We sell small flying gadgets under our own brand and have them made under contract.
For next season we need a folding mini quadcopter with a camera that buyers carry in a pocket and fly at home.

1. Volume: 100,000 a year, in one version.
2. Folded, with its propellers still on, it fits in 60 x 60 x 35 mm. It folds and opens by hand, without tools.
3. Ready to fly, with battery and camera, it weighs no more than 35 g.
4. It hovers for 6 minutes on a charge with the video running.
5. It sends a live forward view of 640 x 480 pixels to a phone over Wi-Fi.
6. It is steered from the phone or from our 2.4 GHz handset, out to 25 m. With the sticks released it holds its height.
7. An arm stays where it is put, open or folded, and still does so after 1,000 folds. No arm may begin to fold in flight.
8. It withstands 20 N from a finger at the end of an arm, pushing past the open or the folded position, and 20 N upward under one foot in a hard landing.
9. It charges from the 5 V USB Micro-B lead that we already pack. The battery can be changed with a screwdriver, but not with bare hands.
10. The rotors stop when one is blocked, when the link is lost, and on a stop command.
11. It is used indoors and outdoors in calm, dry weather, by people of 14 and over.
12. It matches our range: a faceted body in titanium grey with bright silver accents. The pilot can tell front from rear in the air.

# The design

**What sets the size**

The folded box is the hard limit, because four propellers must lie inside a 60 mm square. Flight time comes next. At 30.4 g each rotor lifts 30.4 / 4 = 7.6 g in hover. Two abuse loads of 20 N size the hinges: one sideways and one upward, both at the rotor.

**One propeller to each side**

The arms could fold in mirrored pairs, two along each flank. That puts two 42 mm propellers in line on a 60 mm side, so each blade lies across its neighbour's hub. One pair would then have to run about 5 mm higher, which uses up the whole height limit and needs a second arm moulding.

Instead, all four arms fold the same way round, by 118 degrees, each to the next side of the body. One arm moulding serves all four corners. The pivots stand on a 34 mm square and the rotors 16 mm from them, so a folded rotor lies 1.7 mm from the middle of its side and the blades stretch along that side.

Folded, the tips of neighbouring blades clear each other by a few tenths of a millimetre in plan, so with these pivots 42 mm is about the largest diameter that folds flat. Smaller costs flight time: ideal hover power rises as the diameter falls, so 36 mm needs 42 / 36 = 1.17 times the power.

**Motor against rotor**

Each propeller sits directly on a coreless motor of 6 x 15 mm. I estimate 0.39 mN m at 19,400 rpm in hover, against 0.4 mN m rated. Full throttle takes about 0.7 mN m at 26,000 rpm, against a peak of 0.9. The voltage for that is 26,000 / 12,000 + 0.9 A x 1.2 ohm = 3.25 V, which a fresh cell can give. Four rotors then lift about 52 g, or 1.7 times the weight.

An 8.5 x 20 mm motor would pull harder, but it weighs about 5 g against 1.8 g. Four of them would bring the aircraft to 43 g.

The propellers are nylon, with two on each diagonal turning the same way so that their torques cancel. Three flats in the bore grip the 0.8 mm shaft over some 3.4 mm. The front pair is light grey and the rear pair dark grey, and there are lamps in the tail and flanks.

**The cell hangs between the feet**

Hover with video draws about 2.5 A: four motors at 0.55 A, plus the electronics. Six minutes takes 2.5 x 0.1 = 0.25 Ah. A 250 mAh pouch, 7 mm thick, would save 3 g and draw 2.3 A, but it lasts 6.5 minutes when new and only 5.2 when aged to 80%. So I choose 350 mAh, in a pouch of 20 x 27 x 10 mm. It may give 7 A, and the motors at their peak with the boards draw 5.1 A.

The cell could lie inside the body, between the boards, but changing it would then mean opening the whole aircraft. The upright motors already set the height, so the room under the body is free. The cell goes there, low and central, in a box held by two screws. The box ends 1.3 mm above the soles of the feet, so on rough ground it may touch first. Foam holds it down by its rim and leaves the middle 1.4 mm to swell.

**A hinge made from the two shells**

Each arm ends in a 9.4 mm drum that turns on a 4 mm post of the top shell. The lower shell traps it, with 0.2 mm of play on the diameter and 0.2 mm of end float. One 1.4 mm screw from below closes each hinge.

With 20 N up under a foot, the drum tips against the cap above it and the pad below. The pad takes 20 x 10.75 / 7.95 = 27 N, which the screw carries with 4 mm of its length in the post. The cap's edge takes 20 + 27 = 47 N on a floor 0.9 mm thick; its bending has still to be worked out. The arm's beam is a channel, open below, with walls of about 0.8 mm. At the cap's edge it sees 20 N x 10.75 mm = 215 N mm on a section modulus of about 11.5 mm³, or 19 MPa. Nylon takes that.

**Stops and click**

A curved wall stands round each drum, and its two ends are the arm's stops. A finger's 20 N at 16 mm becomes 20 x 16 / 5 = 64 N at the stop. The top shell's collar ends flush with the wall, and together they offer about 8 mm², so the mean pressure is 8 MPa.

The open stop pushes end-on into a long curve. The folded stop is weaker, because the motor leads enter the body just behind it and leave only a short stub of wall. A 1.1 mm rib backs that stub.

A steel spring and ball in each hinge would hold the arm, but would add eight small parts. I mould a finger into the lower shell instead, with a V tooth that drops into one of two notches in the drum. I estimate that it holds 7 mN m. The motor's reaction on the arm is at most 0.9 mN m running and about 3.7 / 1.2 x 0.8 = 2.5 mN m blocked, so the arm stays open in flight. The finger tapers from 3 to 1.5 mm in width and is filleted at its root, because it bends 0.35 mm each time the arm passes between notches.

**Leads that don't mind folding**

Each motor's two leads run down inside the pod, up between two ribs and along the channel under the beam. They pass round the hub and turn back in an upright U. As the arm folds, the U rolls round the hub, so no lead is pulled or slackened. A slot 0.85 mm wide in the beam grips both leads, and silicone anchors them at the board.

**Two boards, one lens**

The flight board lies just under the seam, clamped between the shells. It carries the radio, gyro, barometer, motor switches, charger and USB socket. Foam over the barometer keeps off rotor wash and light.

The Wi-Fi board hangs above it from the top shell and plugs straight into it, so no cable joins them. It gives off about 0.2 A x 3.7 V = 0.7 W. Air enters by the lamp windows in the flanks and leaves by four slots in the tail.

The camera looks out at the seam. The top shell forms the upper half of the ring round its lens and the box the lower half, so neither needs a slide in its mould. The ring stands 0.2 mm ahead of the lens, so a folded pod that is pushed inward lands on the ring.

**Moulding 100,000 sets**

At this volume every plastic piece is injection moulded, with walls near 1 mm and draft on most upright faces. Shells, box and accents are ABS, which is stiff and takes paint. The arms are nylon, because the fingers that snap over the motor must spring. Only the arm's mould has slides, for the outside of those fingers. The top shell is sprayed titanium grey. Four eight-sided cones, sprayed silver, are the accents and cover the pivots. The foam pads are die cut.

**Assembly and service**

The top shell lies upside down in a nest. The Wi-Fi board with its camera is screwed in, and the flight board drops onto its pins. The arms, with their motors, go onto their posts, and the leads are soldered to the upturned board. Then come the lower shell and its four screws, the cell on its keyed plug, and the box. Cones and propellers go on last. To change the cell, take out the box's two screws.

**Against the brief**

1. Volume: moulding suits it, and one arm design serves all corners; cavities and cycle times for 400,000 arms a year are to be planned.
2. Folded size: met, 51.8 x 51.8 x 29.5 mm against 60 x 60 x 35 mm, with the blades turned in by hand.
3. Mass: met, 30.4 g against 35 g.
4. Six minutes: to be tested. 350 mAh at 2.5 A gives 8.4 minutes to an empty cell, and still 6.7 minutes when aged to 80%. The motors hover at 0.39 mN m, close to their rated 0.4, so their heating over a whole charge is to be tested too.
5. Video: the camera gives 640 x 480; I expect some ten frames a second, to be tested.
6. Reach and height hold: to be tested. Each radio has a quarter-wave wire.
7. Arms stay put: the hold is ample on paper; 1,000 folds are to be tested. The notch also pushes the finger sideways, which loads one edge of its root harder than plain bending does. Before release, that combined stress must be checked against the fatigue strength of ABS.
8. 20 N loads: to be tested. The beam has margin; the cap's isn't shown. At the stops the corners carry far more than the mean, and I expect the folded stop to bed in at its tip. That stays open: its stub or rib must be thickened.
9. Charging and battery: met, but the rear right arm must be swung out to reach the socket, and a wide plug pushes the antenna's soft end aside. I need the size of your lead's plug, to move that end if they touch.
10. Rotor stop: the board senses the supply current and can cut all four motors; the firmware isn't part of this design yet, and is to be tested.
11. Calm, dry use: met, with about 52 g of lift for 30.4 g. Nothing is sealed, so rain is excluded. Use from age 14 isn't settled: the blades are unguarded, and their risk of injury must be assessed.
12. Looks and direction: facets, paint and cones meet the look. Propeller colours and lamps are to show direction, but the lamps need different colours front and rear, and a trial in flight.

design.py (build123d, millimetres) builds the pieces and their assembly, and ends with product, the parts list, where each made piece names the folder of its shop programs. Its other words: bodies: what moves as one, the first standing still; joins: how the copies of a body hold; joints: a tree, each at 0 in the pose drawn; holds_by: the pair that keeps a setting, or hand, or load; stops: copies that meet at the end of a range; followers: pushed along until they touch; cables: drawn only; order: each copy with the way it comes from, and how far; show: about six seconds of the product at work; limbs: a latch, tab or flap that bends as part of its piece; yearly: how many are made in a year; spec: the ratings, loads, sizes and flows of such a product; drives: what moves each axis; balances: it walks, flies, swims or balances. Part 1 of 2:

FILE: design.py
"""Folding mini quadcopter with a Wi-Fi camera. The nose points to -y; left and right are as seen from the front."""

import functools
import math

from build123d import *


# ---- Axes
PIVOT = 17                                               # the four folding axes stand on a square of twice this
ARM_L = 16                                               # folding axis to rotor axis
FOLD = 118                                               # every arm folds anticlockwise, to the next side of the body
CORNERS = [Rot(0, 0, 90 * k) * Pos(PIVOT, PIVOT) * Rot(0, 0, 45) for k in range(4)]   # origin on the pivot, +x along the open arm
CORNER_NAMES = ["rear right", "rear left", "front left", "front right"]
BLADE_ANGLES = [99, 81, 92, 85]
STOWED = 19                                              # and when they lie along the folded body

# ---- Mouldings
WALL = 1
DRAFT = 1
FINE_DRAFT = 0.7
PLAY = 0.1                                               # a side, between mouldings
GLUE_GAP = 0.06                                          # on the diameter

# ---- Levels of the body
BOX_Z = 1.3
FLOOR_Z = 10.7
SEAM_Z = 15.5
LEDGE_Z = SEAM_Z + WALL
CAP_Z = 18.8
RIM_Z = 20.7

# ---- Plan of the body at the seam
WAIST = 13.8
FLANK, FLANK_Y = 16.1, 7.5
NOSE = 16.3
TAIL, TAIL_WAIST, TAIL_X = 16.3, 15.5, 6.2
LUG_X, LUG_Y0, LUG_Y1, LUG_Z = 15.2, 1.6, 4.6, 13.6      # guards on each side of the switch's knob
BULGE_X, BULGE_Y = 14.8, 3                               # the flat in the lower shell's right waist

# ---- Facets of the top shell, for the eighth between +x and the diagonal
APEX = (0, 0, 25)
VALLEY = (8.6, 0, 23)
KNEE = (9, 9, 23.3)
SHOULDER = (11.8, 7.1)
NECK = (13, 13, 20.8)
EAVE = (12.5, 0, 18.1)
EAVE_X, EAVE_Y = 15.9, 8.5
STEP, STEP_END, STEP_FOOT = (9.2, 0), (13.2, 8), 10.2    # the tail's step down to its deck
DECK_Z, DECK_END = 20.6, 14.6
TAIL_RIB_H = 2
VENT_X, VENT_W, VENT_Z = (1.5, 4.5), 2.2, DECK_Z - WALL  # slots in the tail's upright wall, under its deck and behind the Wi-Fi board
HOOD = [(0, -11.2), (4.1, -13.4), (4, -15), (2.8, -15.9)]
HOOD_Z = 19
LENS_RING_D = 6
LENS_RING_Y = -17.4                                      # proud of the lens: a folded pod that is pushed further lands on it

# ---- Pivots
CAP_D, CUP_D = 10.5, 8.7
CUP_Z = 19.7
COLLAR_D, COLLAR_Z = 11.6, 19
SKIRT_D = 12.6
CONE_D, CONE_LAND, CONE_H, CONE_TIP_D = 8.5, 0.3, 2.8, 1
SPIGOT_D, SPIGOT_L = 2, 1.4
SEAT_Z = CUP_Z - SPIGOT_L - 0.2
POST_D, POST_Z = 4, 12.9
PAD_D, PAD_Z = 5.9, 13.5
DRUM_D, DRUM_Z = 9.4, 12.7
HUB_D = 5.5
BOSS_Z = DRUM_Z - 2 * PLAY                               # the thick floor under the drum, on which the stops stand
LANE, TROUGH_END = (-2.85, 2.35), 315                    # the leads' way into the body, and the angle at which their trough ends
STOP_RIB_X, STOP_RIB_T = (-7.3, -4.8), 1.1               # the rib behind the folded stop
FINGER_W, FINGER_TIP_W, FINGER_T = 3, 1.5, 1             # detent finger, tapered to spread its strain
FINGER_GAP, FINGER_Z = 0.25, 18.6
FINGER_ROOT_R, FINGER_SIDE_R = 1, 0.6                    # fillets at its root, behind and at both sides
TOOTH_R, TOOTH_ANGLE, TOOTH_H, TOOTH_LEAD = 0.3, 120, 0.8, 0.4   # its tooth, a rounded V with a lead-in on top
FLUTE_DEPTH, FLUTE_H, FLUTE_RUN_OUT = 0.25, 1.1, 0.8     # the two notches in the drum's top edge
PRELOAD = 0.2                                            # the free tooth reaches this far past its flute's floor; the pivot's play takes half, so the finger rests nearly straight

# ---- Arm and pod
ARM_W, ARM_WALL = 5, 0.8
ARM_Z = CAP_Z - 2 * PLAY                                 # its top, with the end float under the cap
WEB_T = 1.3                                              # from the hub to the drum's wall
DIMPLE_X, DIMPLE_D = 7.6, 0.8
POD_D, WINDOW_Z, WINDOW_W, POD_Z = 7.7, 20, 3.2, 24.6
POD_SIDE = [(3.65, 8.4), (3.3, 5.2), (2.3, 2.4)]         # radius and height, where the pod draws in
FOOT_D, FOOT_H = 3.8, 2.2
RIB_REACH, RIB_Z, SLIT_W = 4.6, 6, 2                     # the lead channel on the pod's inboard side
GUARD_W, GUARD_REACH, GUARD_Z = 4.6, 4.9, 16.2
SEAT_L, CHANNEL_R = 4, 3.8                               # the tight seat at the can's foot, closed all round, and the lead channel's floor outside it
GRIP_X, GRIP_W = (6, 6.8), 0.85                          # a bulkhead in the beam, whose slot grips the two leads

# ---- Motor, size 615
MOTOR_D, MOTOR_L, MOTOR_Z, MOTOR_GRIP = 6, 15, 8.4, 0.08
BARB = 0.2                                               # on each finger, over the can's edge
SHAFT_D, SHAFT_L = 0.8, 4.6
MOTOR_TOP = MOTOR_Z + MOTOR_L

# ---- Propeller
PROP_D = 42
PROP_HUB_D, PROP_Z0, PROP_Z1 = 3.8, 24.2, 29.5
PROP_BORE_D, PROP_FLATS_D = 0.88, 0.77                   # three flats in the bore crush onto the shaft
BLADE_Z, BLADE_T, BLADE_EDGE, CAMBER = 27.3, 0.75, 0.5, 0.35
TWIST = [(0, 34), (5.5, 29), (11, 21), (16.5, 16), (22, 13)]   # radius, blade angle
LEADING_EDGE = [(1, 1.2), (5, 2.3), (10, 3.4), (15, 3.7), (19, 2.7)]
TRAILING_EDGE = [(19, -2.7), (15, -3.7), (10, -3.5), (5, -2.5), (1, -1.2)]

# ---- Camera box and what it holds
BOX_W, BOX_R = 23.1, 1.2
BOX_END, BOX_WALL, END_WALL = 15.5, 1, 1.1
CELL_W, CELL_L, CELL_T = 20, 27, 10                      # 102025 pouch, over its protection circuit; the bay takes 20.8 x 27.5 x 10.7
CELL_Y, CELL_Z = 0.7, BOX_Z + BOX_WALL
TAB_L, TAB_T = 6, 6.5                                    # its taped end
BAY, BAY_Y, BAY_R = (21.1, 28), 0.1, 1.3                 # its window in the lower shell's floor
TIE_X, TIE_Z = (-10.2, 9), 12.8                          # the rib across the open nose, which also backs the front left arm's folded stop
NOSE_OPEN_Y = END_WALL + 2 * PLAY - NOSE                 # the lower shell ends here, behind the box's front wall
CELL_PAD, PAD_RIM, PAD_Y = (18, 18, 2), 3, -2            # a frame of foam: the pouch's middle has 1.4 of air to swell into
NOSE_PAD, FOAM_R = (18, 5, 3), 0.5                       # between the pouch and the box's flat front wall
SOCKET_PAD = (7, 3, 0.5)                                 # between the pouch's shoulder and the cell's socket, over its pins
BARREL_D, LENS_Y = 3.8, -17.2
CAMERA_W, CAMERA_Y0, CAMERA_Y1 = 5, -14.6, -11.6
FLEX_W, FLEX_T = 9.5, 0.2

# ---- Screws 1.4 mm, and their bosses
SCREW_D, PILOT_D, CLEAR_D, HEAD_D, HEAD_H = 1.4, 1.1, 1.6, 2.7, 1.15
BOSS_D, COUNTERBORE_D = 3, 3
PIN_D, PIN_L, PIN_POST_D = 1.4, 1.8, 2.4
PIVOT_SCREW_L, BOX_SCREW_L, WIFI_SCREW_L = 5, 8, 4
MOUNT_X, MOUNT_Y = 12.9, 6.5
SCREWED = [(MOUNT_X, -MOUNT_Y), (-MOUNT_X, MOUNT_Y)]     # box, lower shell and flight board are screwed to the top shell here
PINNED = [(MOUNT_X, MOUNT_Y), (-MOUNT_X, -MOUNT_Y)]      # and located here
WIFI_MOUNTS = [(7.6, 7.4), (-7.6, -7)]

# ---- Boards, and the parts on them that meet other pieces
BOARD_T = 0.8
FLIGHT_Z, WIFI_Z = 13.7, 18
FLIGHT_TOP = FLIGHT_Z + BOARD_T
FLIGHT_QUARTER = [(12.5, 0), (14.4, 6.2), (14.4, 8.9), (9.1, 14.2)]
CAMERA_NOTCH = (3.1, -11.1)
TONGUE = [(4.9, 14.2), (4.3, 14.8)]                      # under the charging socket
WIFI_W, WIFI_Y0, WIFI_Y1 = 19.6, -9.3, 9.7
SWITCH_AT, SWITCH_TRAVEL = (-11, 0), 1.5
SWITCH_CASE, SWITCH_CASE_X, KNOB_L = (2.6, 6.7, 1.4), -0.3, 3   # the knob stands 0.4 proud of its guards
SWITCH_PEGS, PEG_HOLE_D = [(-0.33, 1.5), (-0.33, -1.5)], 0.9   # as on the MSK-12C02
SOCKET_W, SOCKET_L, SOCKET_H, SOCKET_MOUTH = 7.5, 5, 2.45, 3.45   # USB Micro-B receptacle
SOCKET_AT = (0, TAIL_WAIST - SOCKET_MOUTH)               # its mouth is flush with the tail
SOCKET_LEGS = [(3.5, 1.3, 0.5, 1.15), (2.5, -1.4, 0.85, 0.55)]   # x, y and size of the slots for its legs, on both sides
LINK_AT, LINK_PITCH, LINK_H = (7.7, 1.4), 1.27, 2.2      # the Wi-Fi board's pins go straight into this socket
BAROMETER_AT, BAROMETER_H = (-6.2, -2.6), 0.95
BAROMETER_FOAM = (4, 4, 3)
FPC_AT, FPC_PITCH, FPC_H = (0, -7.3), 0.5, 1
ANTENNA_X, ANTENNA_Z = 9.3, 15.1
TAIL_LAMP, FLANK_LAMP, LAMP_WINDOW = (7.7, 13), (12, -3.5), 1.8   # side-firing LEDs on the flight board, each behind a window
LEAD_PAD_X = -8.7                                        # solder pads of each motor's leads, under the board, from its pivot
PLUS_PAD_Y, MINUS_PAD_Y = -1, -2.3
BOARD_BEAD = (-9.5, -7.6, -3, -0.3, 0.8)                 # silicone over those pads: x from and to, y from and to, height
CELL_SOCKET_AT, CELL_PITCH, CELL_HOLE_D = (-5.4, 11.3), 2, 1.1   # between its two pins
CELL_HOLES = [(CELL_SOCKET_AT[0], CELL_SOCKET_AT[1] + s * CELL_PITCH / 2) for s in (-1, 1)]   # plus, minus
CELL_PLUG_W, CELL_PLUG_H, CELL_PLUG_Z = 5.4, 3, -1.7     # its axis lies this far under the board
CELL_PLUG_X = (1, 3, 6.5, 10)                            # from the pins: the socket's back, floor and mouth, and the plug's back
RADIO_PAD = (-3.2, 1.4)
WIFI_ANTENNA_PAD = (-7.6, 5.2)

UP = (Align.CENTER, Align.CENTER, Align.MIN)


def lean(height, angle=DRAFT):
    """How far a drafted wall draws in over that height."""
    return height * math.tan(math.radians(angle))


def polar(r, angle):
    return r * math.cos(math.radians(angle)), r * math.sin(math.radians(angle))


def both_sides(half):
    """An outline that is symmetric about the y axis, from its right half."""
    return half + [(-x, y) for x, y in reversed(half) if x]


def outline(points):
    """A sketch of straight edges."""
    area = sum(a[0] * b[1] - b[0] * a[1] for a, b in zip(points, points[1:] + points[:1]))
    with BuildSketch() as sketch:
        Polygon(*(points if area > 0 else points[::-1]), align=None)
    return sketch.sketch


def rectangle(x0, x1, y0, y1):
    return outline([(x0, y0), (x1, y0), (x1, y1), (x0, y1)])


def drafted(sketch, z0, z1, angle=DRAFT):
    """The sketch at z0, drawn to z1; it narrows on the way, or widens if the angle is negative."""
    with BuildPart() as body:
        extrude(Pos(0, 0, z0) * sketch, amount=abs(z1 - z0), dir=(0, 0, math.copysign(1, z1 - z0)))
        if angle:
            sides = [f for f in body.faces() if abs(f.normal_at().Z) < 0.5]
            draft(sides, Plane((0, 0, z0), z_dir=(0, 0, z1 - z0)), angle)
    return body.part


def turned(profile):
    """A solid of revolution about z, from (radius, height) points."""
    with BuildPart() as body:
        revolve(Plane.XZ * outline(profile), Axis.Z)
    return body.part


def peg(d, z0, z1, angle=FINE_DRAFT):
    """A round boss or core pin, d across at its root z0, with draft toward z1."""
    return turned([(0, z0), (d / 2, z0), (d / 2 - lean(abs(z1 - z0), angle), z1), (0, z1)])


def pilot(z0, z1):
    """The cored hole for a screw that comes from below, with its lead-in."""
    r, taper = PILOT_D / 2, lean(z1 - z0, FINE_DRAFT) / 2
    return turned([(0, z0), (r + 0.2, z0), (r + taper, z0 + 0.3), (r - taper, z1), (0, z1)])


def locating_pin(z, length):
    """It stands on z with a lead-in at its end, and hangs if the length is negative."""
    r = PIN_D / 2
    return turned([(0, z), (r, z), (r, z + length - math.copysign(0.3, length)), (r - 0.3, z + length), (0, z + length)])


# ---------------------------------------------------------------- Skin of the body

def plan(inset=0):
    """The body's outline at the seam, without its corner bosses."""
    with BuildSketch() as sketch:
        add(outline(both_sides([(FLANK, -NOSE), (FLANK, -FLANK_Y), (WAIST, 0), (FLANK, FLANK_Y), (FLANK, TAIL), (TAIL_X, TAIL), (0, TAIL_WAIST)])))
        if inset:
            offset(amount=-inset, kind=Kind.INTERSECTION)
    return sketch.sketch


def arm_sweep(gap=0):
    """The plan of the room that an arm sweeps, between its open and its folded flank."""
    half, reach = ARM_W / 2 + gap, SKIRT_D / 2 + 0.6
    side, end = polar(half, FOLD + 90), polar(reach, FOLD)
    return outline([(0, -half), (reach, -half), polar(1.5 * reach, FOLD / 3), polar(1.5 * reach, 2 * FOLD / 3), (side[0] + end[0], side[1] + end[1]), side])


def on_roof(x, y):
    """The point of the top facet above x, y."""
    n = (Vector(VALLEY) - APEX).cross(Vector(KNEE) - APEX)
    return x, y, APEX[2] - (n.X * x + n.Y * y) / n.Z


def facet(a, b, c):
    """The plane through three points, facing out of the body."""
    n = (Vector(b) - a).cross(Vector(c) - a)
    return Plane(a, z_dir=n if n.dot(Vector(a) - (0, 0, SEAM_Z)) > 0 else -n)


def upright(a, b):
    """A drafted wall on the line a to b at the seam."""
    return facet((*a, SEAM_Z), (*b, SEAM_Z), (a[0] - lean(1, 2 * DRAFT), a[1], SEAM_Z + 1))


def quarter(planes, inset):
    """The quarter of the dome that faces +x, bounded by those facets."""
    with BuildPart() as body:
        add(drafted(outline([(0, 0), (PIVOT, 0), (PIVOT, PIVOT)]), SEAM_Z - inset, APEX[2] + 1, 0))
        for plane in planes:
            split(bisect_by=plane.offset(-inset), keep=Keep.BOTTOM)
        mirror(about=Plane.XZ)
    return body.part


@functools.cache
def dome(inset=0):
    """The faceted X of the top shell; with an inset, the room under it."""
    shoulder = on_roof(*SHOULDER)
    roof, neck = facet(APEX, VALLEY, KNEE), facet(KNEE, shoulder, NECK)
    corner_wall = upright((EAVE_X, EAVE_Y), (EAVE_X, PIVOT))
    side = quarter([roof, neck, facet(VALLEY, shoulder, EAVE), upright(EAVE[:2], (EAVE_X, EAVE_Y)), corner_wall], inset)
    tail = quarter([roof, neck, facet(on_roof(*STEP), on_roof(*STEP_END), (STEP_FOOT, 0, DECK_Z)), corner_wall], inset)
    deck = quarter([neck, Plane.XY.offset(DECK_Z), upright((DECK_END, 0), (DECK_END, PIVOT))], inset)
    with BuildPart() as body:
        with PolarLocations(0, 3, start_angle=180, angular_range=270):
            add(side)
        add([tail, deck], rotation=(0, 0, 90))
    return body.part


def switch_guards(z0, z1):
    return [drafted(rectangle(-LUG_X, -WAIST + 0.4, *sorted((s * LUG_Y0, s * LUG_Y1))), z0, z1, 2 * DRAFT) for s in (1, -1)]


def lens_ring(keep):
    """The upper or lower half of the ring round the lens."""
    with BuildPart() as ring:
        with BuildSketch(Plane.XZ.offset(-LENS_RING_Y)):
            with Locations((0, SEAM_Z)):
                Circle(LENS_RING_D / 2)
        extrude(amount=LENS_RING_Y + NOSE - 0.6)
        chamfer(ring.faces().sort_by(Axis.Y)[0].edges(), 0.3)
        split(bisect_by=Plane.XY.offset(SEAM_Z), keep=keep)
    return ring.part


def lens_bore():
    return Pos(0, LENS_Y - 1, SEAM_Z) * Rot(-90, 0, 0) * peg(BARREL_D + 2 * PLAY, 0, CAMERA_Y0 - LENS_Y + 1.5, 0)


# ---------------------------------------------------------------- Top shell and cones

def socket_notch():
    return rectangle(-SOCKET_W / 2 - 0.5, SOCKET_W / 2 + 0.5, DECK_END - 2, TAIL + 1)


def top_shell_openings():
    """The camera's pocket, the vents, the notch for the charging socket, and room for the switch and its knob."""
    half, switch_x = CAMERA_W / 2 + 2 * PLAY, SWITCH_AT[0] + SWITCH_CASE_X
    return [
        drafted(rectangle(-half, half, CAMERA_Y0 - PLAY, CAMERA_Y1 + 1.6), SEAM_Z - 1, SEAM_Z + CAMERA_W / 2),
        lens_bore(),
        *[drafted(rectangle(s * x - VENT_W / 2, s * x + VENT_W / 2, DECK_END - 2, DECK_END + 0.1), SEAM_Z - 1, VENT_Z, 2 * DRAFT) for x in VENT_X for s in (1, -1)],
        drafted(socket_notch(), SEAM_Z - 1, FLIGHT_TOP + SOCKET_H + 0.5, 3 * DRAFT),
        drafted(rectangle(switch_x - SWITCH_CASE[0] / 2 - 0.3, switch_x + 1, -SWITCH_CASE[1] / 2 - 0.4, SWITCH_CASE[1] / 2 + 0.4), SEAM_Z - 1, FLIGHT_TOP + SWITCH_CASE[2] + 0.3),
        drafted(rectangle(-LUG_X - 1, -EAVE[0] - 0.2, -LUG_Y0 - 0.05, LUG_Y0 + 0.05), SEAM_Z - 1, LEDGE_Z + 0.5, 0),
    ]


def make_top_shell():
    with BuildPart() as shell:
        # ledge, dome, collars round the drums, camera hood
        add(drafted(plan(), SEAM_Z, LEDGE_Z))
        add(switch_guards(SEAM_Z, LEDGE_Z))
        add(dome())
        with Locations(*CORNERS):
            add(turned([(0, SEAM_Z), (SKIRT_D / 2, SEAM_Z), (SKIRT_D / 2 - 0.02, LEDGE_Z - 0.2), (SKIRT_D / 2 - 0.2, LEDGE_Z), (COLLAR_D / 2, LEDGE_Z),
                        (COLLAR_D / 2 - lean(COLLAR_Z - LEDGE_Z, 2 * DRAFT), COLLAR_Z), (CAP_D / 2 - 0.2, COLLAR_Z + 0.7), (0, COLLAR_Z + 0.7)]))
        add(drafted(outline(both_sides(HOOD)), SEAM_Z, HOOD_Z, 2 * DRAFT))
        add(lens_ring(Keep.TOP))
        for s in (1, -1):
            add(drafted(rectangle(s * TAIL_X - WALL / 2, s * TAIL_X + WALL / 2, DECK_END - 0.5, TAIL - 0.3), SEAM_Z, LEDGE_Z + TAIL_RIB_H, 2 * DRAFT))
        add(drafted(plan() & rectangle(-TAIL_X, TAIL_X, DECK_END - 0.5, TAIL), SEAM_Z, LEDGE_Z + TAIL_RIB_H - 0.1, 2 * DRAFT))   # the ledge arches over the charging socket
        # hollow it, and open each corner for its arm: the collar's ends share the stops' load with the skirt's
        add(dome(WALL), mode=Mode.SUBTRACT)
        with Locations(*CORNERS):
            add(drafted(arm_sweep(), SEAM_Z - 1, RIM_Z, 0), mode=Mode.SUBTRACT)
            add(peg(DRUM_D + 4 * PLAY, SEAM_Z - 1, CUP_Z + 1), mode=Mode.SUBTRACT)
        # caps with their cups and posts
        with BuildPart(mode=Mode.PRIVATE) as cap:
            add(turned([(0, POST_Z), (POST_D / 2 - 0.35, POST_Z), (POST_D / 2 - lean(CAP_Z - POST_Z - 0.3, FINE_DRAFT), POST_Z + 0.3), (POST_D / 2, CAP_Z), (CAP_D / 2, CAP_Z),
                        (CAP_D / 2 - lean(RIM_Z - CAP_Z), RIM_Z), (CUP_D / 2 + lean(RIM_Z - CUP_Z, 2 * DRAFT), RIM_Z), (CUP_D / 2, CUP_Z), (0, CUP_Z)]))
            fillet(cap.edges().group_by(Axis.Z)[-1], 0.25)
            add(pilot(POST_Z, SEAT_Z), mode=Mode.SUBTRACT)
            add(peg(SPIGOT_D, CUP_Z, SEAT_Z, 0), mode=Mode.SUBTRACT)
        with Locations(*CORNERS):
            add(cap.part)
        # posts that clamp the flight board, bosses for the Wi-Fi board
        with BuildPart(mode=Mode.PRIVATE) as bosses:
            for x, y in SCREWED + PINNED:
                add(Pos(x, y) * peg(BOSS_D if (x, y) in SCREWED else PIN_POST_D, FLIGHT_TOP, APEX[2], -FINE_DRAFT))
                add(drafted(rectangle(*sorted((x, math.copysign(FLANK, x))), y - WALL / 2, y + WALL / 2), SEAM_Z, APEX[2], -FINE_DRAFT) & dome(WALL / 2) & drafted(plan(), SEAM_Z, APEX[2], 0))
            with Locations(*WIFI_MOUNTS):
                add(peg(BOSS_D, WIFI_Z + BOARD_T, APEX[2], -FINE_DRAFT))
            add(dome(WALL / 2) + drafted(plan(), FLOOR_Z, SEAM_Z, 0), mode=Mode.INTERSECT)
        add(bosses.part)
        with Locations(*PINNED):
            add(locating_pin(FLIGHT_TOP, -PIN_L))
        with Locations(*SCREWED):
            add(pilot(FLIGHT_TOP, FLOOR_Z - WALL + BOX_SCREW_L + 0.8), mode=Mode.SUBTRACT)
        with Locations(*WIFI_MOUNTS):
            add(pilot(WIFI_Z + BOARD_T, WIFI_Z + WIFI_SCREW_L + 0.5), mode=Mode.SUBTRACT)
        add(top_shell_openings(), mode=Mode.SUBTRACT)
    return shell.part


def make_cone():
    """An eight-sided cone on a spigot; z = 0 lies on the cup's floor."""
    with BuildPart() as cone:
        with BuildSketch(Plane.XY.offset(CONE_LAND)):
            RegularPolygon(CONE_D / 2, 8)
        with BuildSketch(Plane.XY.offset(CONE_LAND + CONE_H)):
            RegularPolygon(CONE_TIP_D / 2, 8)
        loft(ruled=True)
        extrude(cone.faces().sort_by(Axis.Z)[0], amount=CONE_LAND)
        r = (SPIGOT_D - GLUE_GAP) / 2
        add(turned([(r, 0), (r, 1.4), (r + 1, 0.8), (r + 1.9, 0)]), mode=Mode.SUBTRACT)
        add(turned([(0, 0), (r, 0), (r, 0.3 - SPIGOT_L), (r - 0.3, -SPIGOT_L), (0, -SPIGOT_L)]))
    return cone.part


# ---------------------------------------------------------------- Lower shell

FINGER_X = -DRUM_D / 2 - FINGER_GAP                      # the finger's face toward the drum
FLUTE_X = -DRUM_D / 2 + FLUTE_DEPTH                      # the flute's floor


def finger_window(z1):
    """The steel that forms the tooth's underside comes up through the floor."""
    return drafted(rectangle(FINGER_X, FINGER_X + 1.2, -FINGER_W / 2, FINGER_W / 2), FLOOR_Z, z1, FINE_DRAFT)


def vee(tip):
    """The plan of the tooth and of its flutes, pointing to +x."""
    half = math.radians(TOOTH_ANGLE / 2)
    point, back = tip + TOOTH_R / math.sin(half) - TOOTH_R, FINGER_X - FINGER_T / 2
    with BuildSketch() as sketch:
        add(outline([(point, 0), (back, (point - back) * math.tan(half)), (back, (back - point) * math.tan(half))]))
        fillet(sketch.vertices().sort_by(Axis.X)[-1], TOOTH_R)
    return sketch.sketch


def flute():
    """A notch in the drum's top edge; it runs out downward, so that the shells can be parted."""
    floor = ARM_Z - FLUTE_H
    with BuildPart() as notch:
        add(drafted(vee(FLUTE_X), ARM_Z, floor - FLUTE_RUN_OUT, 0))
        split(bisect_by=Plane((FLUTE_X, 0, floor), z_dir=(-FLUTE_RUN_OUT, 0, FLUTE_DEPTH)), keep=Keep.TOP)
    return notch.part


def make_detent_finger():
    floor, back, tip = FLOOR_Z + WALL, FINGER_X - FINGER_T, FLUTE_X + PRELOAD
    with BuildPart() as finger:
        with BuildSketch(Plane.XZ) as side:
            add(outline([(FINGER_X, FLOOR_Z), (FINGER_X + lean(FINGER_Z - FLOOR_Z, FINE_DRAFT), FINGER_Z), (back + lean(FINGER_Z - floor, 1.5 * DRAFT), FINGER_Z), (back, floor),
                         (back - 2 * FINGER_ROOT_R, floor), (back - 2 * FINGER_ROOT_R, FLOOR_Z)]))
            fillet(side.vertices().sort_by_distance((back, floor))[0], FINGER_ROOT_R)
        extrude(amount=FINGER_W, both=True)
        with BuildPart() as tooth:
            add(drafted(vee(tip), FINGER_Z - TOOTH_H, FINGER_Z, 0))
            split(bisect_by=Plane((tip, 0, FINGER_Z - TOOTH_LEAD), z_dir=(1, 0, 1)), keep=Keep.BOTTOM)
        with BuildSketch(Plane.YZ) as front:
            foot = FINGER_W / 2 + FINGER_SIDE_R
            add(outline(both_sides([(foot, FLOOR_Z), (foot, floor), (FINGER_W / 2, floor), (FINGER_TIP_W / 2, FINGER_Z)])))
            fillet([front.vertices().sort_by_distance((s * FINGER_W / 2, floor))[0] for s in (1, -1)], FINGER_SIDE_R)
        extrude(amount=-DRUM_D, mode=Mode.INTERSECT)
    return finger.part


def lead_lane():
    """The leads' way from under the drum into the body, beside the finger."""
    return drafted(rectangle(-SKIRT_D / 2 - 0.5, 0, *LANE), FLOOR_Z + WALL, SEAM_Z, -FINE_DRAFT)


def lead_trough():
    """The leads' loop rolls in it, round the thrust pad."""
    sector = outline([(0, 0), polar(CAP_D, 200), polar(CAP_D, 260), polar(CAP_D, TROUGH_END)])
    return drafted(sector, FLOOR_Z + WALL, BOSS_Z, 0) & peg(CAP_D - 2 * WALL, FLOOR_Z + WALL, BOSS_Z, 0)


def stop_rib(gap=0):
    return rectangle(STOP_RIB_X[0] - gap, STOP_RIB_X[1], LANE[1] - gap, LANE[1] + STOP_RIB_T + gap)


def nose_opening():
    """The nose is open for the camera box's front wall."""
    return rectangle(-BOX_W / 2 - 0.5, BOX_W / 2 + 0.5, -NOSE - 1, NOSE_OPEN_Y)


def lower_shell_notches():
    """For the switch's knob, the charging socket, the tail lamps and the antenna, which gives way in its notch when the arm folds over it."""
    x = TAIL_LAMP[0]
    return [
        drafted(rectangle(-LUG_X - 1, -WAIST + 2, -LUG_Y0 - 0.05, LUG_Y0 + 0.05), SEAM_Z, FLIGHT_TOP),
        drafted(socket_notch(), SEAM_Z, FLIGHT_Z - 2 * PLAY, 3 * DRAFT),
        drafted(rectangle(-x - LAMP_WINDOW / 2, -x + LAMP_WINDOW / 2, TAIL - 2, TAIL + 1), SEAM_Z, FLIGHT_TOP - PLAY, 3 * DRAFT),
        drafted(rectangle(x - LAMP_WINDOW / 2, ANTENNA_X + 0.5, TAIL - 2, TAIL + 1), SEAM_Z, FLIGHT_TOP - PLAY, 3 * DRAFT),
    ]


def flank_windows():
    """The front lamps shine out through them, and the cooling air comes in"""
    y = FLANK_LAMP[1]
    return [drafted(rectangle(*sorted((s * (WAIST - 0.6), s * FLANK)), y - LAMP_WINDOW / 2, y + LAMP_WINDOW / 2), FLOOR_Z, LUG_Z, 2 * DRAFT) for s in (1, -1)]


def make_lower_shell():
    floor = FLOOR_Z + WALL
    with BuildPart() as shell:
        add(drafted(plan(), SEAM_Z, FLOOR_Z))
        chamfer(shell.faces().sort_by(Axis.Z)[0].edges(), 0.4)
        add(switch_guards(SEAM_Z, LUG_Z))
        add(drafted(rectangle(WAIST - 0.4, BULGE_X, -BULGE_Y, BULGE_Y), SEAM_Z, LUG_Z, 2 * DRAFT))
        add(drafted(nose_opening(), FLOOR_Z, SEAM_Z, 0), mode=Mode.SUBTRACT)
        # skirts round the drums: their two ends are the arm's stops
        with Locations(*CORNERS):
            add(turned([(0, FLOOR_Z), (SKIRT_D / 2 - 0.6, FLOOR_Z), (SKIRT_D / 2 - lean(SEAM_Z - FLOOR_Z - 0.5), FLOOR_Z + 0.5), (SKIRT_D / 2, SEAM_Z), (0, SEAM_Z)]))
            add(drafted(arm_sweep(), FLOOR_Z, SEAM_Z, 0), mode=Mode.SUBTRACT)
            add(peg(DRUM_D + 4 * PLAY, SEAM_Z, floor), mode=Mode.SUBTRACT)
        add(drafted(plan(WALL), SEAM_Z, floor), mode=Mode.SUBTRACT)
        with Locations(*CORNERS):
            add(lead_lane(), mode=Mode.SUBTRACT)
            add(drafted(stop_rib(), FLOOR_Z, SEAM_Z, FINE_DRAFT))
        # bosses under the drums, each with the leads' trough, a thrust pad, a socket for the post and a detent finger
        with BuildPart(mode=Mode.PRIVATE) as boss:
            add(peg(CAP_D + PLAY, floor, BOSS_Z, 0))
            add([lead_lane(), lead_trough()], mode=Mode.SUBTRACT)
            add(turned([(0, FLOOR_Z), (CAP_D / 2 - 0.45, FLOOR_Z), (CAP_D / 2 + 0.05, FLOOR_Z + 0.5), (CAP_D / 2 + 0.05, floor), (PAD_D / 2 + lean(PAD_Z - floor), floor), (PAD_D / 2, PAD_Z), (0, PAD_Z)]))
            add(make_detent_finger())
        with Locations(*CORNERS):
            add(boss.part)
            add(turned([(0, FLOOR_Z), (COUNTERBORE_D / 2, FLOOR_Z), (COUNTERBORE_D / 2, POST_Z - WALL), (CLEAR_D / 2, POST_Z - WALL), (CLEAR_D / 2, POST_Z),
                        (POST_D / 2, POST_Z), (POST_D / 2 + 0.05, PAD_Z), (0, PAD_Z)]), mode=Mode.SUBTRACT)
            add(finger_window(floor), mode=Mode.SUBTRACT)
        # seats of the flight board
        for x, y in SCREWED + PINNED:
            add(Pos(x, y) * peg(BOSS_D + 0.5, floor, FLIGHT_Z))
            add(drafted(rectangle(*sorted((x, math.copysign(MOUNT_X + 2.3, x))), y - WALL / 2, y + WALL / 2), floor, FLIGHT_Z - 0.2))
        with Locations(*SCREWED, *PINNED):
            add(turned([(0, FLOOR_Z), (CLEAR_D / 2, FLOOR_Z), (CLEAR_D / 2, FLIGHT_Z - 0.3), (CLEAR_D / 2 + 0.2, FLIGHT_Z), (0, FLIGHT_Z)]), mode=Mode.SUBTRACT)
        # the cell stands up through the floor
        with BuildSketch(Plane.XY.offset(FLOOR_Z)), Locations((0, BAY_Y)):
            RectangleRounded(*BAY, BAY_R)
        extrude(amount=WALL, mode=Mode.SUBTRACT)
        add(drafted(rectangle(*TIE_X, NOSE_OPEN_Y, BAY_Y - BAY[1] / 2), floor, TIE_Z))
        add(lower_shell_notches() + flank_windows(), mode=Mode.SUBTRACT)
    return shell.part


# ---------------------------------------------------------------- Camera box

def box_plan(inset=0, end_inset=0):
    with BuildSketch() as sketch:
        with Locations((0, (BOX_END - NOSE) / 2)):
            RectangleRounded(BOX_W - 2 * inset, BOX_END + NOSE - 2 * end_inset, max(BOX_R - inset, 0.45))
    return sketch.sketch


def skirt_reliefs():
    """The front wall stands between the two front skirts, and clears the left one's stop rib."""
    return [*(corner * peg(SKIRT_D + 2 * PLAY, FLOOR_Z, SEAM_Z + 1, -DRAFT) for corner in CORNERS[2:]), CORNERS[2] * drafted(stop_rib(PLAY), FLOOR_Z, SEAM_Z + 1, -DRAFT)]


def make_camera_box():
    with BuildPart() as box:
        add(drafted(box_plan(), SEAM_Z, BOX_Z, FINE_DRAFT))
        fillet(box.faces().sort_by(Axis.Z)[0].edges(), 0.6)
        with BuildPart(mode=Mode.SUBTRACT) as bay:
            add(drafted(box_plan(BOX_WALL, END_WALL), SEAM_Z, CELL_Z, FINE_DRAFT))
            fillet(bay.faces().sort_by(Axis.Z)[0].edges(), 0.2)
        add(drafted(rectangle(-BOX_W, BOX_W, -NOSE + END_WALL + 0.15, BOX_END + 1), FLOOR_Z, SEAM_Z + 1, -FINE_DRAFT), mode=Mode.SUBTRACT)
        add(skirt_reliefs(), mode=Mode.SUBTRACT)
        add(lens_ring(Keep.BOTTOM))
        add(lens_bore(), mode=Mode.SUBTRACT)
        # ears: two take screws, two carry pins
        with BuildSketch(Plane.XY.offset(FLOOR_Z - WALL)):
            with Locations((0, MOUNT_Y), (0, -MOUNT_Y)):
                SlotCenterToCenter(2 * MOUNT_X, COUNTERBORE_D + 0.7)
            Rectangle(BOX_W - WALL, CELL_L, mode=Mode.SUBTRACT)
        extrude(amount=WALL)
        with Locations(*SCREWED):
            add(peg(CLEAR_D, FLOOR_Z - WALL, FLOOR_Z, 0), mode=Mode.SUBTRACT)
        with Locations(*PINNED):
            add(locating_pin(FLOOR_Z, 1.2))
    return box.part


# ---------------------------------------------------------------- Arm

def pod_bore():
    """What the core pin leaves in the pod: the hollow foot, room for the leads, and the motor's bore, tight at its seat and under the fingers' barbs."""
    r = (MOTOR_D - MOTOR_GRIP) / 2
    relief, barb = r + lean(WINDOW_Z - MOTOR_Z - SEAT_L, 0.55), MOTOR_D / 2 - BARB
    return turned([(0, WALL), (0.95, WALL), (1.1, 2.5), (2.3, 5.2), (2.4, MOTOR_Z), (r, MOTOR_Z), (r, MOTOR_Z + SEAT_L),
                   (relief, WINDOW_Z), (r, MOTOR_TOP - 1.2), (r, MOTOR_TOP - 0.26), (barb, MOTOR_TOP - 0.1), (barb, MOTOR_TOP + 0.3), (r + 0.2, POD_Z), (0, POD_Z)])


def pod_crown():
    """The pod's outside above the beam."""
    return turned([(0, ARM_Z), (POD_D / 2, ARM_Z), (POD_D / 2 - 0.05, WINDOW_Z), (POD_D / 2 - 0.2, POD_Z), (0, POD_Z)])


def hub_bore():
    r = POST_D / 2 + PLAY
    return turned([(0, PAD_Z), (r - lean(ARM_Z - PAD_Z, FINE_DRAFT), PAD_Z), (r, ARM_Z - 0.3), (r + 0.3, ARM_Z), (0, ARM_Z)])


def make_arm():
    """Drum, beam and pod in one; the pivot is the z axis, and the arm lies along +x."""
    ceiling = ARM_Z - ARM_WALL
    with BuildPart() as arm:
        # pod with its foot
        with BuildSketch(Plane.XZ):
            with BuildLine():
                Polyline((POD_D / 2, ARM_Z), (0, ARM_Z), (0, 0), (FOOT_D / 2 - 0.6, 0))
                ThreePointArc((FOOT_D / 2 - 0.6, 0), (FOOT_D / 2 - 0.23, 0.17), (FOOT_D / 2 - 0.06, 0.55))
                Polyline((FOOT_D / 2 - 0.06, 0.55), (FOOT_D / 2, FOOT_H), POD_SIDE[-1])
                Spline(*POD_SIDE[::-1], tangents=[(0.65, 1), (0.03, 1)])
                Line(POD_SIDE[0], (POD_D / 2, ARM_Z))
            make_face()
        pod = revolve(axis=Axis.Z, mode=Mode.PRIVATE)
        add(Pos(ARM_L, 0) * (pod + pod_crown()))
        # drum, beam, lead channel and guard lug
        drum_foot = DRUM_D / 2 - lean(ARM_Z - DRUM_Z, FINE_DRAFT)
        add(turned([(0, ARM_Z), (DRUM_D / 2, ARM_Z), (drum_foot, DRUM_Z + 0.3), (drum_foot - 0.25, DRUM_Z), (0, DRUM_Z)]))
        add(drafted(rectangle(0, ARM_L, -ARM_W / 2, ARM_W / 2), ARM_Z, DRUM_Z, FINE_DRAFT))
        add(drafted(rectangle(ARM_L - RIB_REACH, ARM_L, -SLIT_W / 2 - ARM_WALL, SLIT_W / 2 + ARM_WALL), ARM_Z, RIB_Z, FINE_DRAFT))
        with BuildSketch(mode=Mode.PRIVATE) as lug:
            add(rectangle(ARM_L, ARM_L + GUARD_REACH, -GUARD_W / 2, GUARD_W / 2))
            fillet(lug.vertices().group_by(Axis.X)[-1], 0.6)
        add(drafted(lug.sketch, ARM_Z, GUARD_Z))
        # the leads' way: open below, through the beam and round the hub
        with BuildPart(mode=Mode.PRIVATE) as way:
            add(peg(DRUM_D - 2 * ARM_WALL, ceiling, DRUM_Z, -FINE_DRAFT))
            add(drafted(rectangle(0, ARM_L - RIB_REACH, -ARM_W / 2 + ARM_WALL + 0.05, ARM_W / 2 - ARM_WALL - 0.05), ceiling, DRUM_Z, -FINE_DRAFT))
            for reach, top in ((CHANNEL_R, ceiling), (2.1, MOTOR_Z)):
                add(drafted(rectangle(ARM_L - RIB_REACH - 1, ARM_L - reach, -SLIT_W / 2 + 0.15, SLIT_W / 2 - 0.15), top, FOOT_H - 0.5, -FINE_DRAFT))
            for s in (1, -1):
                add(drafted(rectangle(*GRIP_X, *sorted((s * GRIP_W / 2, s * ARM_W / 2))), ceiling, PAD_Z, FINE_DRAFT), mode=Mode.SUBTRACT)
            add(peg(HUB_D, ceiling, PAD_Z), mode=Mode.SUBTRACT)
            add(peg(DRUM_D - ARM_WALL, ceiling, ARM_Z - WEB_T), mode=Mode.SUBTRACT)
            add(peg(HUB_D + 0.5, PAD_Z, DRUM_Z, 0))
        add(way.part, mode=Mode.SUBTRACT)
        add(hub_bore(), mode=Mode.SUBTRACT)
        add(Pos(ARM_L, 0) * pod_bore(), mode=Mode.SUBTRACT)
        # four windows leave four fingers round the can
        with BuildSketch(Plane.XZ, mode=Mode.PRIVATE) as window:
            add(outline([(-WINDOW_W / 2, WINDOW_Z), (WINDOW_W / 2, WINDOW_Z), (WINDOW_W / 2 + 0.3, POD_Z + 1), (-WINDOW_W / 2 - 0.3, POD_Z + 1)]))
            fillet(window.vertices().group_by(Axis.Y)[0], 0.8)
        for angle in (45, -45):
            extrude(Pos(ARM_L, 0) * Rot(0, 0, angle) * window.sketch, amount=POD_D, both=True, mode=Mode.SUBTRACT)
        # detent flutes: open and folded
        for angle in (0, -FOLD):
            add(Rot(0, 0, angle) * flute(), mode=Mode.SUBTRACT)
        add(Pos(DIMPLE_X, 0) * peg(DIMPLE_D, ARM_Z, ARM_Z - 0.2, 10), mode=Mode.SUBTRACT)
    return arm.part


# ---------------------------------------------------------------- Propellers

def blade_sheet(below=None):
    """The twisted, cambered sheet that a blade along +x is cut from; with below, all that lies under its middle, down to that height."""
    half = 4.5
    with BuildPart() as sheet:
        for r, angle in TWIST:
            rise = half * math.tan(math.radians(angle))
            line = lambda mid, edge: [(-half, BLADE_Z - rise - CAMBER + edge), (0, BLADE_Z + mid), (half, BLADE_Z + rise - CAMBER + edge)]
            with BuildSketch(Plane.YZ.offset(r)):
                with BuildLine():
                    if below is None:
                        top, bottom = Spline(*line(BLADE_T / 2, BLADE_EDGE / 2)), Spline(*line(-BLADE_T / 2, -BLADE_EDGE / 2))
                    else:
                        top, bottom = Spline(*line(0, 0)), Line((-half, below), (half, below))
                    Line(top @ 0, bottom @ 0)
                    Line(top @ 1, bottom @ 1)
                make_face()
        loft()
    return sheet.part


def make_propeller_ccw():
    """Turns anticlockwise seen from above: the high edge leads."""
    r, tip = PROP_HUB_D / 2, (PROP_D / 2, 0)
    with BuildPart() as propeller:
        with BuildSketch(Plane.XY.offset(PROP_Z0 - 1), mode=Mode.PRIVATE) as planform:
            with BuildLine():
                Spline(*LEADING_EDGE, tip, *TRAILING_EDGE)
                Line(TRAILING_EDGE[-1], LEADING_EDGE[0])
            make_face()
        blade = extrude(Pos(0, 0, PROP_Z0 - 1) * planform.sketch_local, amount=8, dir=(0, 0, 1), mode=Mode.PRIVATE) & blade_sheet()
        with PolarLocations(0, 2):
            add(blade)
        with BuildSketch(Plane.XZ):
            with BuildLine():
                Polyline((0, PROP_Z1), (0, PROP_Z0 + 0.65), (SHAFT_D / 2 + 0.25, PROP_Z0), (r - 0.4, PROP_Z0), (r - 0.03, PROP_Z0 + 1.4), (r, BLADE_Z), (r - 0.03, PROP_Z1 - 1))
                Spline((r - 0.03, PROP_Z1 - 1), (0, PROP_Z1), tangents=[(-0.1, 1), (-1, 0)])
            make_face()
        revolve(axis=Axis.Z)
        # the shaft's end stops on the bore's floor
        with BuildSketch(Plane.XY.offset(PROP_Z0)):
            Circle(PROP_BORE_D / 2)
            RegularPolygon(PROP_FLATS_D / 2, 3, major_radius=False, mode=Mode.INTERSECT)
        extrude(amount=MOTOR_TOP + SHAFT_L - PROP_Z0, mode=Mode.SUBTRACT)
    return propeller.part


def make_propeller_cw():
    with BuildPart() as propeller:
        add(mirror(make_propeller_ccw(), Plane.XZ, mode=Mode.PRIVATE))
    return propeller.part


# ---------------------------------------------------------------- Boards and foam

def flight_outline():
    rear = FLIGHT_QUARTER
    front = [(x, -y) for x, y in reversed(rear[1:])]
    return both_sides([CAMERA_NOTCH, (CAMERA_NOTCH[0], front[0][1]), *front, *rear, *TONGUE])


def make_flight_board():
    with BuildPart() as board:
        with BuildSketch() as sketch:
            add(outline(flight_outline()))
            fillet(sketch.vertices(), 0.6)
            with Locations(*SCREWED, *PINNED):
                Circle(CLEAR_D / 2, mode=Mode.SUBTRACT)
            with Locations(*CELL_HOLES):
                Circle(CELL_HOLE_D / 2, mode=Mode.SUBTRACT)
            with Locations(SWITCH_AT), Locations(*SWITCH_PEGS):
                Circle(PEG_HOLE_D / 2, mode=Mode.SUBTRACT)
            for x, y, w, h in SOCKET_LEGS:
                with Locations(SOCKET_AT), Locations((x, y), (-x, y)):
                    SlotOverall(max(w, h), min(w, h), rotation=90 * (h > w), mode=Mode.SUBTRACT)
        extrude(amount=BOARD_T)
    return board.part


def make_wifi_board():
    with BuildPart() as board:
        with BuildSketch():
            with Locations((0, (WIFI_Y0 + WIFI_Y1) / 2)):
                RectangleRounded(WIFI_W, WIFI_Y1 - WIFI_Y0, 1)
            with Locations(*WIFI_MOUNTS):
                Circle(CLEAR_D / 2, mode=Mode.SUBTRACT)
        extrude(amount=BOARD_T)
    return board.part


def foam_pad(size, rim=0):
    """With a rim, a frame of that width."""
    with BuildPart() as pad:
        with BuildSketch():
            RectangleRounded(*size[:2], FOAM_R)
            if rim:
                RectangleRounded(size[0] - 2 * rim, size[1] - 2 * rim, FOAM_R, mode=Mode.SUBTRACT)
        extrude(amount=size[2])
    return pad.part


def make_cell_pad():
    return foam_pad(CELL_PAD, PAD_RIM)


def make_nose_pad():
    return foam_pad(NOSE_PAD)


def make_socket_pad():
    return foam_pad(SOCKET_PAD)


def make_barometer_foam():
    return foam_pad(BAROMETER_FOAM)


# ---------------------------------------------------------------- Bought parts

def make_motor_case():
    """Coreless 615 motor: steel can, tubular magnet on the central sleeve with its two bronze bushes, brush cap. z = 0 is the rear face."""
    r, bush = MOTOR_D / 2, SHAFT_D / 2 + 0.01
    with BuildPart() as case:
        add(turned([(0, 0), (r - 0.3, 0), (r, 0.3), (r, MOTOR_L - 0.3), (r - 0.3, MOTOR_L), (1, MOTOR_L), (1, MOTOR_L + 0.3), (bush, MOTOR_L + 0.3), (bush, MOTOR_L - 1.2), (0.7, MOTOR_L - 1.2),
                    (0.7, 5.7), (bush, 5.7), (bush, 4.2), (2.05, 4.2), (2.05, MOTOR_L - 1.5), (1.1, MOTOR_L - 1.5), (1.1, MOTOR_L - 0.4), (r - 0.3, MOTOR_L - 0.4),
                    (r - 0.3, 2.6), (0.75, 2.6), (0.75, 0.9), (0, 0.9)]))
    return case.part


def make_motor_rotor():
    """Its shaft, commutator and self-supporting coil."""
    with BuildPart() as rotor:
        add(turned([(0, 0.95), (0.7, 0.95), (0.7, 2.9), (2.55, 2.9), (2.55, MOTOR_L - 1.4), (2.2, MOTOR_L - 1.4), (2.2, 3.8), (0.8, 3.8), (0.8, 4.15), (SHAFT_D / 2, 4.15),
                    (SHAFT_D / 2, MOTOR_L + SHAFT_L - 0.1), (SHAFT_D / 2 - 0.1, MOTOR_L + SHAFT_L), (0, MOTOR_L + SHAFT_L)]))
    return rotor.part


def make_cell():
    with BuildPart() as cell:
        with Locations((0, -TAB_L / 2)):
            Box(CELL_W, CELL_L - TAB_L, CELL_T, align=UP)
        fillet(cell.edges(), 1)
        with Locations((0, CELL_L / 2 - TAB_L)):
            Box(CELL_W - 1, 2 * TAB_L, TAB_T, align=UP)
        fillet(cell.faces().sort_by(Axis.Y)[-1].edges(), 0.5)
    return cell.part


def cell_plug_nose(gap):
    """The part of the plug that lies in its socket; two bevelled corners key it."""
    w, h = CELL_PLUG_W / 2 - 0.45 + gap, CELL_PLUG_H / 2 - 0.45 + gap
    with BuildPart() as nose:
        with BuildSketch(Plane.YZ.offset(CELL_PLUG_X[1])), Locations((0, CELL_PLUG_Z)):
            add(outline(both_sides([(w - 0.6, -h), (w, 0.6 - h), (w, h)])))
        extrude(amount=CELL_PLUG_X[2] - CELL_PLUG_X[1])
    return nose.part


def make_cell_socket():
    """BT2.0 with bent pins; it hangs under the flight board, its mouth toward +x. z = 0 is the board's underside."""
    back, _, mouth, _ = CELL_PLUG_X
    r = CELL_HOLE_D / 2 - 0.05
    with BuildPart() as socket:
        with Locations(((back + mouth) / 2, 0, CELL_PLUG_Z)):
            Box(mouth - back, CELL_PLUG_W, CELL_PLUG_H)
        add(cell_plug_nose(-0.01), mode=Mode.SUBTRACT)
        with GridLocations(1, CELL_PITCH, 1, 2):
            add(peg(2 * r, CELL_PLUG_Z, BOARD_T + 0.3, 0))
            with Locations((back / 2, 0, CELL_PLUG_Z)):
                Box(back + 2.2 * r, 2.2 * r, 2.2 * r)
    return socket.part


def make_cell_plug():
    """It comes on the cell's leads."""
    _, _, mouth, back = CELL_PLUG_X
    with BuildPart() as plug:
        add(cell_plug_nose(0))
        chamfer(plug.faces().sort_by(Axis.X)[0].edges(), 0.3)
        with Locations(((mouth + back) / 2, 0, CELL_PLUG_Z)):
            Box(back - mouth, CELL_PLUG_W, CELL_PLUG_H)
    return plug.part


def make_camera():
    """VGA module with its flexible circuit; the lens axis is the y axis."""
    socket_z = WIFI_Z - FPC_H / 2 - SEAM_Z
    with BuildPart() as camera:
        with Locations((0, (CAMERA_Y0 + CAMERA_Y1) / 2)):
            Box(CAMERA_W, CAMERA_Y1 - CAMERA_Y0, CAMERA_W)
        with BuildPart(mode=Mode.PRIVATE) as barrel:
            add(turned([(0, 0.45), (0.8, 0.6), (1.3, 0), (BARREL_D / 2 - 0.2, 0), (BARREL_D / 2, 0.2), (BARREL_D / 2, CAMERA_Y0 - LENS_Y), (0, CAMERA_Y0 - LENS_Y)]))
        add(Pos(0, LENS_Y) * Rot(-90, 0, 0) * barrel.part)
        with BuildPart() as flex:
            with BuildSketch(Plane.YZ):
                with BuildLine():
                    FilletPolyline((CAMERA_Y1 - 0.2, -0.2), (CAMERA_Y1 + 1, -0.2), (CAMERA_Y1 + 1, socket_z), (FPC_AT[1] + 0.6, socket_z), radius=0.7)
                trace(line_width=FLEX_T)
            extrude(amount=FLEX_W / 2, both=True)
            neck = CAMERA_W / 2 - 0.2
            add(drafted(outline(both_sides([(neck, CAMERA_Y0), (neck, CAMERA_Y1 + 1.2), (FLEX_W / 2, FPC_AT[1] - 1.6), (FLEX_W / 2, 0)])), -CAMERA_W, CAMERA_W, 0), mode=Mode.INTERSECT)
    return camera.part


def make_fpc_socket():
    """18 ways at 0.5 mm; it hangs under the Wi-Fi board, its mouth toward -y."""
    with BuildPart() as socket:
        with Locations((0, 0, -FPC_H / 2)):
            Box(FLEX_W + 2, 3, FPC_H)
            with Locations((0, -0.9)):
                Box(FLEX_W + 0.1, 3, FLEX_T - 0.02, mode=Mode.SUBTRACT)
    return socket.part


def make_switch_case():
    """MSK-12C02 slide switch, its knob toward -x."""
    with BuildPart() as case:
        with Locations((SWITCH_CASE_X, 0)):
            Box(*SWITCH_CASE, align=UP)
        with Locations((-0.4, 0, 0.7)):
            Box(1.6, 3 + SWITCH_TRAVEL, 1, mode=Mode.SUBTRACT)
        with Locations((-1.4, 0, 0.7)):
            Box(0.6, 1.4 + SWITCH_TRAVEL, 0.9, mode=Mode.SUBTRACT)
        with Locations(*SWITCH_PEGS):
            Cylinder(PEG_HOLE_D / 2 - 0.08, 0.5, align=(Align.CENTER, Align.CENTER, Align.MAX))
    return case.part


def make_switch_knob():
    with BuildPart() as knob:
        with Locations((-0.4, 0, 0.7)):
            Box(1.5, 3, 0.9)
        with Locations((-1.1, 0, 0.7)):
            Box(KNOB_L + 0.5, 1.3, 0.8, align=(Align.MAX, Align.CENTER, Align.CENTER))
    return knob.part

def make_charging_socket():
    """USB Micro-B receptacle, its mouth toward +y: a steel shell on four soldered legs, with the standard's 6.9 x 1.85 opening and its tongue."""
    section = lambda w, z0, z1: outline(both_sides([(w / 2 - 0.75, z0), (w / 2, z0 + 0.75), (w / 2, z1)]))
    with BuildPart() as socket:
        mouth = Plane.XZ.offset(-SOCKET_MOUTH)
        extrude(mouth * section(SOCKET_W, 0, SOCKET_H), amount=SOCKET_L, dir=(0, -1, 0))
        extrude(mouth * section(6.9, 0.3, 2.15), amount=3.9, dir=(0, -1, 0), mode=Mode.SUBTRACT)
        with Locations((0, SOCKET_MOUTH - 2.6, 1.55)):
            Box(5, 2.8, 0.6)
        for x, y, w, h in SOCKET_LEGS:
            with Locations((x, y, 0.1 - BOARD_T), (-x, y, 0.1 - BOARD_T)):
                Box(w - 0.3, h - 0.3, BOARD_T + 0.55, align=UP)
    return socket.part


def link_pins(side):
    with BuildPart() as pins:
        with Locations((0, 0, 0.4)), GridLocations(LINK_PITCH, LINK_PITCH, 3, 2):
            Box(side, side, LINK_H - 0.4, align=UP)
    return pins.part


def make_link_socket():
    """Low socket strip, 2 x 3 at 1.27 mm, with a funnel at each hole."""
    with BuildPart() as socket:
        Box(3 * LINK_PITCH + 0.4, 3, LINK_H, align=UP)
        add(link_pins(0.38), mode=Mode.SUBTRACT)
        with GridLocations(LINK_PITCH, LINK_PITCH, 3, 2):
            add(drafted(rectangle(-0.5, 0.5, -0.5, 0.5), LINK_H, LINK_H - 0.35, 45), mode=Mode.SUBTRACT)
    return socket.part


def make_link_header():
    """Its pin strip, under the Wi-Fi board; z = 0 is the flight board's top."""
    with BuildPart() as header:
        with Locations((0, 0, LINK_H)):
            Box(3 * LINK_PITCH, 3.4, WIFI_Z - FLIGHT_TOP - LINK_H, align=UP)
        add(link_pins(0.4))
    return header.part


def make_barometer():
    with BuildPart() as chip:
        Box(2.5, 2, BAROMETER_H, align=UP)
    return chip.part


def make_board_relief():
    """A dab of silicone that anchors a motor's two leads and covers their joints; z = 0 is the board's underside."""
    with BuildPart() as bead:
        add(drafted(rectangle(*BOARD_BEAD[:4]), 0, -BOARD_BEAD[4], 0))
        fillet(bead.edges().filter_by_position(Axis.Z, -BOARD_BEAD[4], -0.1), 0.5)
    return bead.part


def make_screw(length):
    """Pan-head tapping screw with a cross recess."""
    with BuildPart() as screw:
        add(turned([(0, -length), (0.15, -length), (SCREW_D / 2, 1.1 - length), (SCREW_D / 2, 0), (HEAD_D / 2, 0), (HEAD_D / 2, 0.65), (0.95, HEAD_H), (0, HEAD_H)]))
        with Locations((0, 0, HEAD_H)):
            Box(1.5, 0.35, 1.2, mode=Mode.SUBTRACT)
            Box(0.35, 1.5, 1.2, mode=Mode.SUBTRACT)
    return screw.part


# ---------------------------------------------------------------- Leads

MOTOR_WIRE_D, CELL_WIRE_D, ANTENNA_D = 0.5, 0.8, 0.55
BEND_R = 1.7
RUN_R = (HUB_D + DRUM_D - 2 * ARM_WALL) / 4              # the leads' circle round the hub
RISE_X = ARM_L - RIB_REACH + 0.4                         # they rise between the pod's ribs here
EAST, WEST, NORTH, SOUTH, ABOVE, BELOW = (1, 0, 0), (-1, 0, 0), (0, 1, 0), (0, -1, 0), (0, 0, 1), (0, 0, -1)


def way(body, points, place=Location()):
    """Points of a lead on that body, each with its heading."""
    at = lambda p: (place * Pos(p)).position
    return [[body, [round(v, 3) for v in at(p)], [round(v, 3) for v in (at(heading) - at((0, 0, 0))).normalized()]] for p, heading in points]


def round_hub(angle, z, turn=1, fall=0):
    """A point in the drum's groove; the lead runs anticlockwise, or with turn -1 clockwise."""
    x, y = polar(1, angle)
    return (RUN_R * x, RUN_R * y, z), (-y * turn, x * turn, -fall)


def motor_lead(k, colour, y, nest, loop, pad_y):
    """Up the pod, through the beam's grip, round the top of the hub, back in an upright U of 2 mm radius or more, and out under the drum to its pad.
    Folding takes up no lead and frees none: the U rolls on in the groove by half the arm's angle. loop: the angle where it begins; nest: how far it lies inside the other lead's."""
    d = MOTOR_WIRE_D
    top, low, pad_z = ARM_Z - WEB_T - d / 2 - 0.05, FLOOR_Z + WALL + d / 2 + 0.05, FLIGHT_Z - d / 2
    upper, lower = top - nest, low + nest
    radius = (upper - lower) / 2
    reach = math.degrees(radius / RUN_R)
    entry = math.degrees(math.asin((y + BEND_R) / (RUN_R + BEND_R)))
    exit_x, exit_y = polar(RUN_R + BEND_R, loop)
    on_arm = [((RISE_X + 2 * BEND_R, y, MOTOR_Z), BELOW), ((RISE_X + BEND_R, y, MOTOR_Z - BEND_R), WEST), ((RISE_X, y, MOTOR_Z), ABOVE), ((RISE_X, y, top - BEND_R), ABOVE),
              ((RISE_X - BEND_R, y, top), WEST), ((GRIP_X[0], y, top), WEST), ((polar(RUN_R + BEND_R, entry)[0], y, top - nest / 2), (-1, 0, -nest / 2)),
              *[round_hub(angle, upper) for angle in (entry, 60, 100)]]
    on_body = [round_hub(loop - 5, upper), round_hub(loop + reach, upper - radius, 0, 1), round_hub(loop, lower, -1),
               ((exit_x, exit_y + BEND_R, low + nest / 3), WEST), ((FINGER_X, exit_y + BEND_R, low + nest / 3), WEST),
               ((BOARD_BEAD[1] - 0.2, (exit_y + BEND_R + pad_y) / 2, pad_z), (-1, pad_y - exit_y - BEND_R, 0.1)), ((LEAD_PAD_X, pad_y, pad_z), (-1, (pad_y - exit_y - BEND_R) / 2, 0))]
    return {"d": d, "finish": f"{colour} plastic", "through": way(f"arm {CORNER_NAMES[k]}", on_arm, CORNERS[k]) + way("body", on_body, CORNERS[k])}


def motor_leads(k):
    """Plus is red on the clockwise motors and white on the others, and goes to VBAT; minus, blue or black, goes to the MOSFET."""
    plus, minus = ("red", "blue") if k % 2 else ("white", "black")
    return [motor_lead(k, plus, MOTOR_WIRE_D / 2, MOTOR_WIRE_D, 226, PLUS_PAD_Y), motor_lead(k, minus, -MOTOR_WIRE_D / 2, 0, 236, MINUS_PAD_Y)]


def body_lead(d, colour, points):
    return {"d": d, "finish": f"{colour} plastic", "through": way("body", points)}


def cell_leads():
    """From the cell's taped end, under the socket and back into the plug: long enough to be plugged with the cell beside its bay."""
    low, high, back = CELL_Z + TAB_T + CELL_WIRE_D / 2, FLIGHT_Z + CELL_PLUG_Z, CELL_SOCKET_AT[0] + CELL_PLUG_X[3]
    leads = []
    for colour, side, straight, (_, y) in zip(("red", "black"), (3.4, -3.4), (0.2, 1.8), CELL_HOLES):
        x, radius = back + straight, math.hypot(side, high - low) / 2
        leads.append(body_lead(CELL_WIRE_D, colour, [((1.5 - CELL_W / 2, y + side, low), EAST), ((x, y + side, low), EAST), ((x + radius, y + side / 2, (low + high) / 2), (0, -side, high - low)),
                                                     ((x, y, high), WEST), ((back, y, high), WEST)]))
    return leads


def antennas():
    """Two quarter-wave wires: the radio's leaves at the tail, the Wi-Fi board's stays under the dome."""
    x, y = RADIO_PAD
    radio = [((x, y, FLIGHT_TOP + ANTENNA_D / 2), (0, 1, 0.6)), ((x + 0.7, y + 3.6, 16.4), (0.5, 1, 0.1)), ((2, 7.5, 16.4), (1, 0.25, 0)), ((7, 9.6, 16), (1, 0.8, -0.2)), ((ANTENNA_X, TAIL - 3.3, ANTENNA_Z), (0.2, 1, 0)),
             ((ANTENNA_X, TAIL - 0.3, ANTENNA_Z), (-0.2, 1, 0)), ((ANTENNA_X - 1.8, TAIL + 1.4, ANTENNA_Z), (-1, 0.25, 0)), ((4.4, TAIL + 1.9, ANTENNA_Z), (-1, 0.1, 0))]
    x, y = WIFI_ANTENNA_PAD
    z = WIFI_Z + 2.8
    wifi = [((x, y, WIFI_Z + BOARD_T + ANTENNA_D / 2), (0.3, -1, 0.5)), ((-6.5, 1, z), SOUTH), ((-6.5, -2, z), SOUTH), ((-3.5, -5, z), EAST), ((3.5, -5, z), EAST), ((6.5, -2, z), NORTH), ((6.5, 3.5, z), NORTH)]
    return [body_lead(ANTENNA_D, "black", radio), body_lead(ANTENNA_D, "grey", wifi)]


ROTORS = [corner * Pos(ARM_L, 0) for corner in CORNERS]
SPUN = [rotor * Rot(0, 0, angle) for rotor, angle in zip(ROTORS, BLADE_ANGLES)]
HEAD_DOWN = Rot(180, 0, 0)
NOSE_PAD_Z = (CELL_Z + FLOOR_Z) / 2
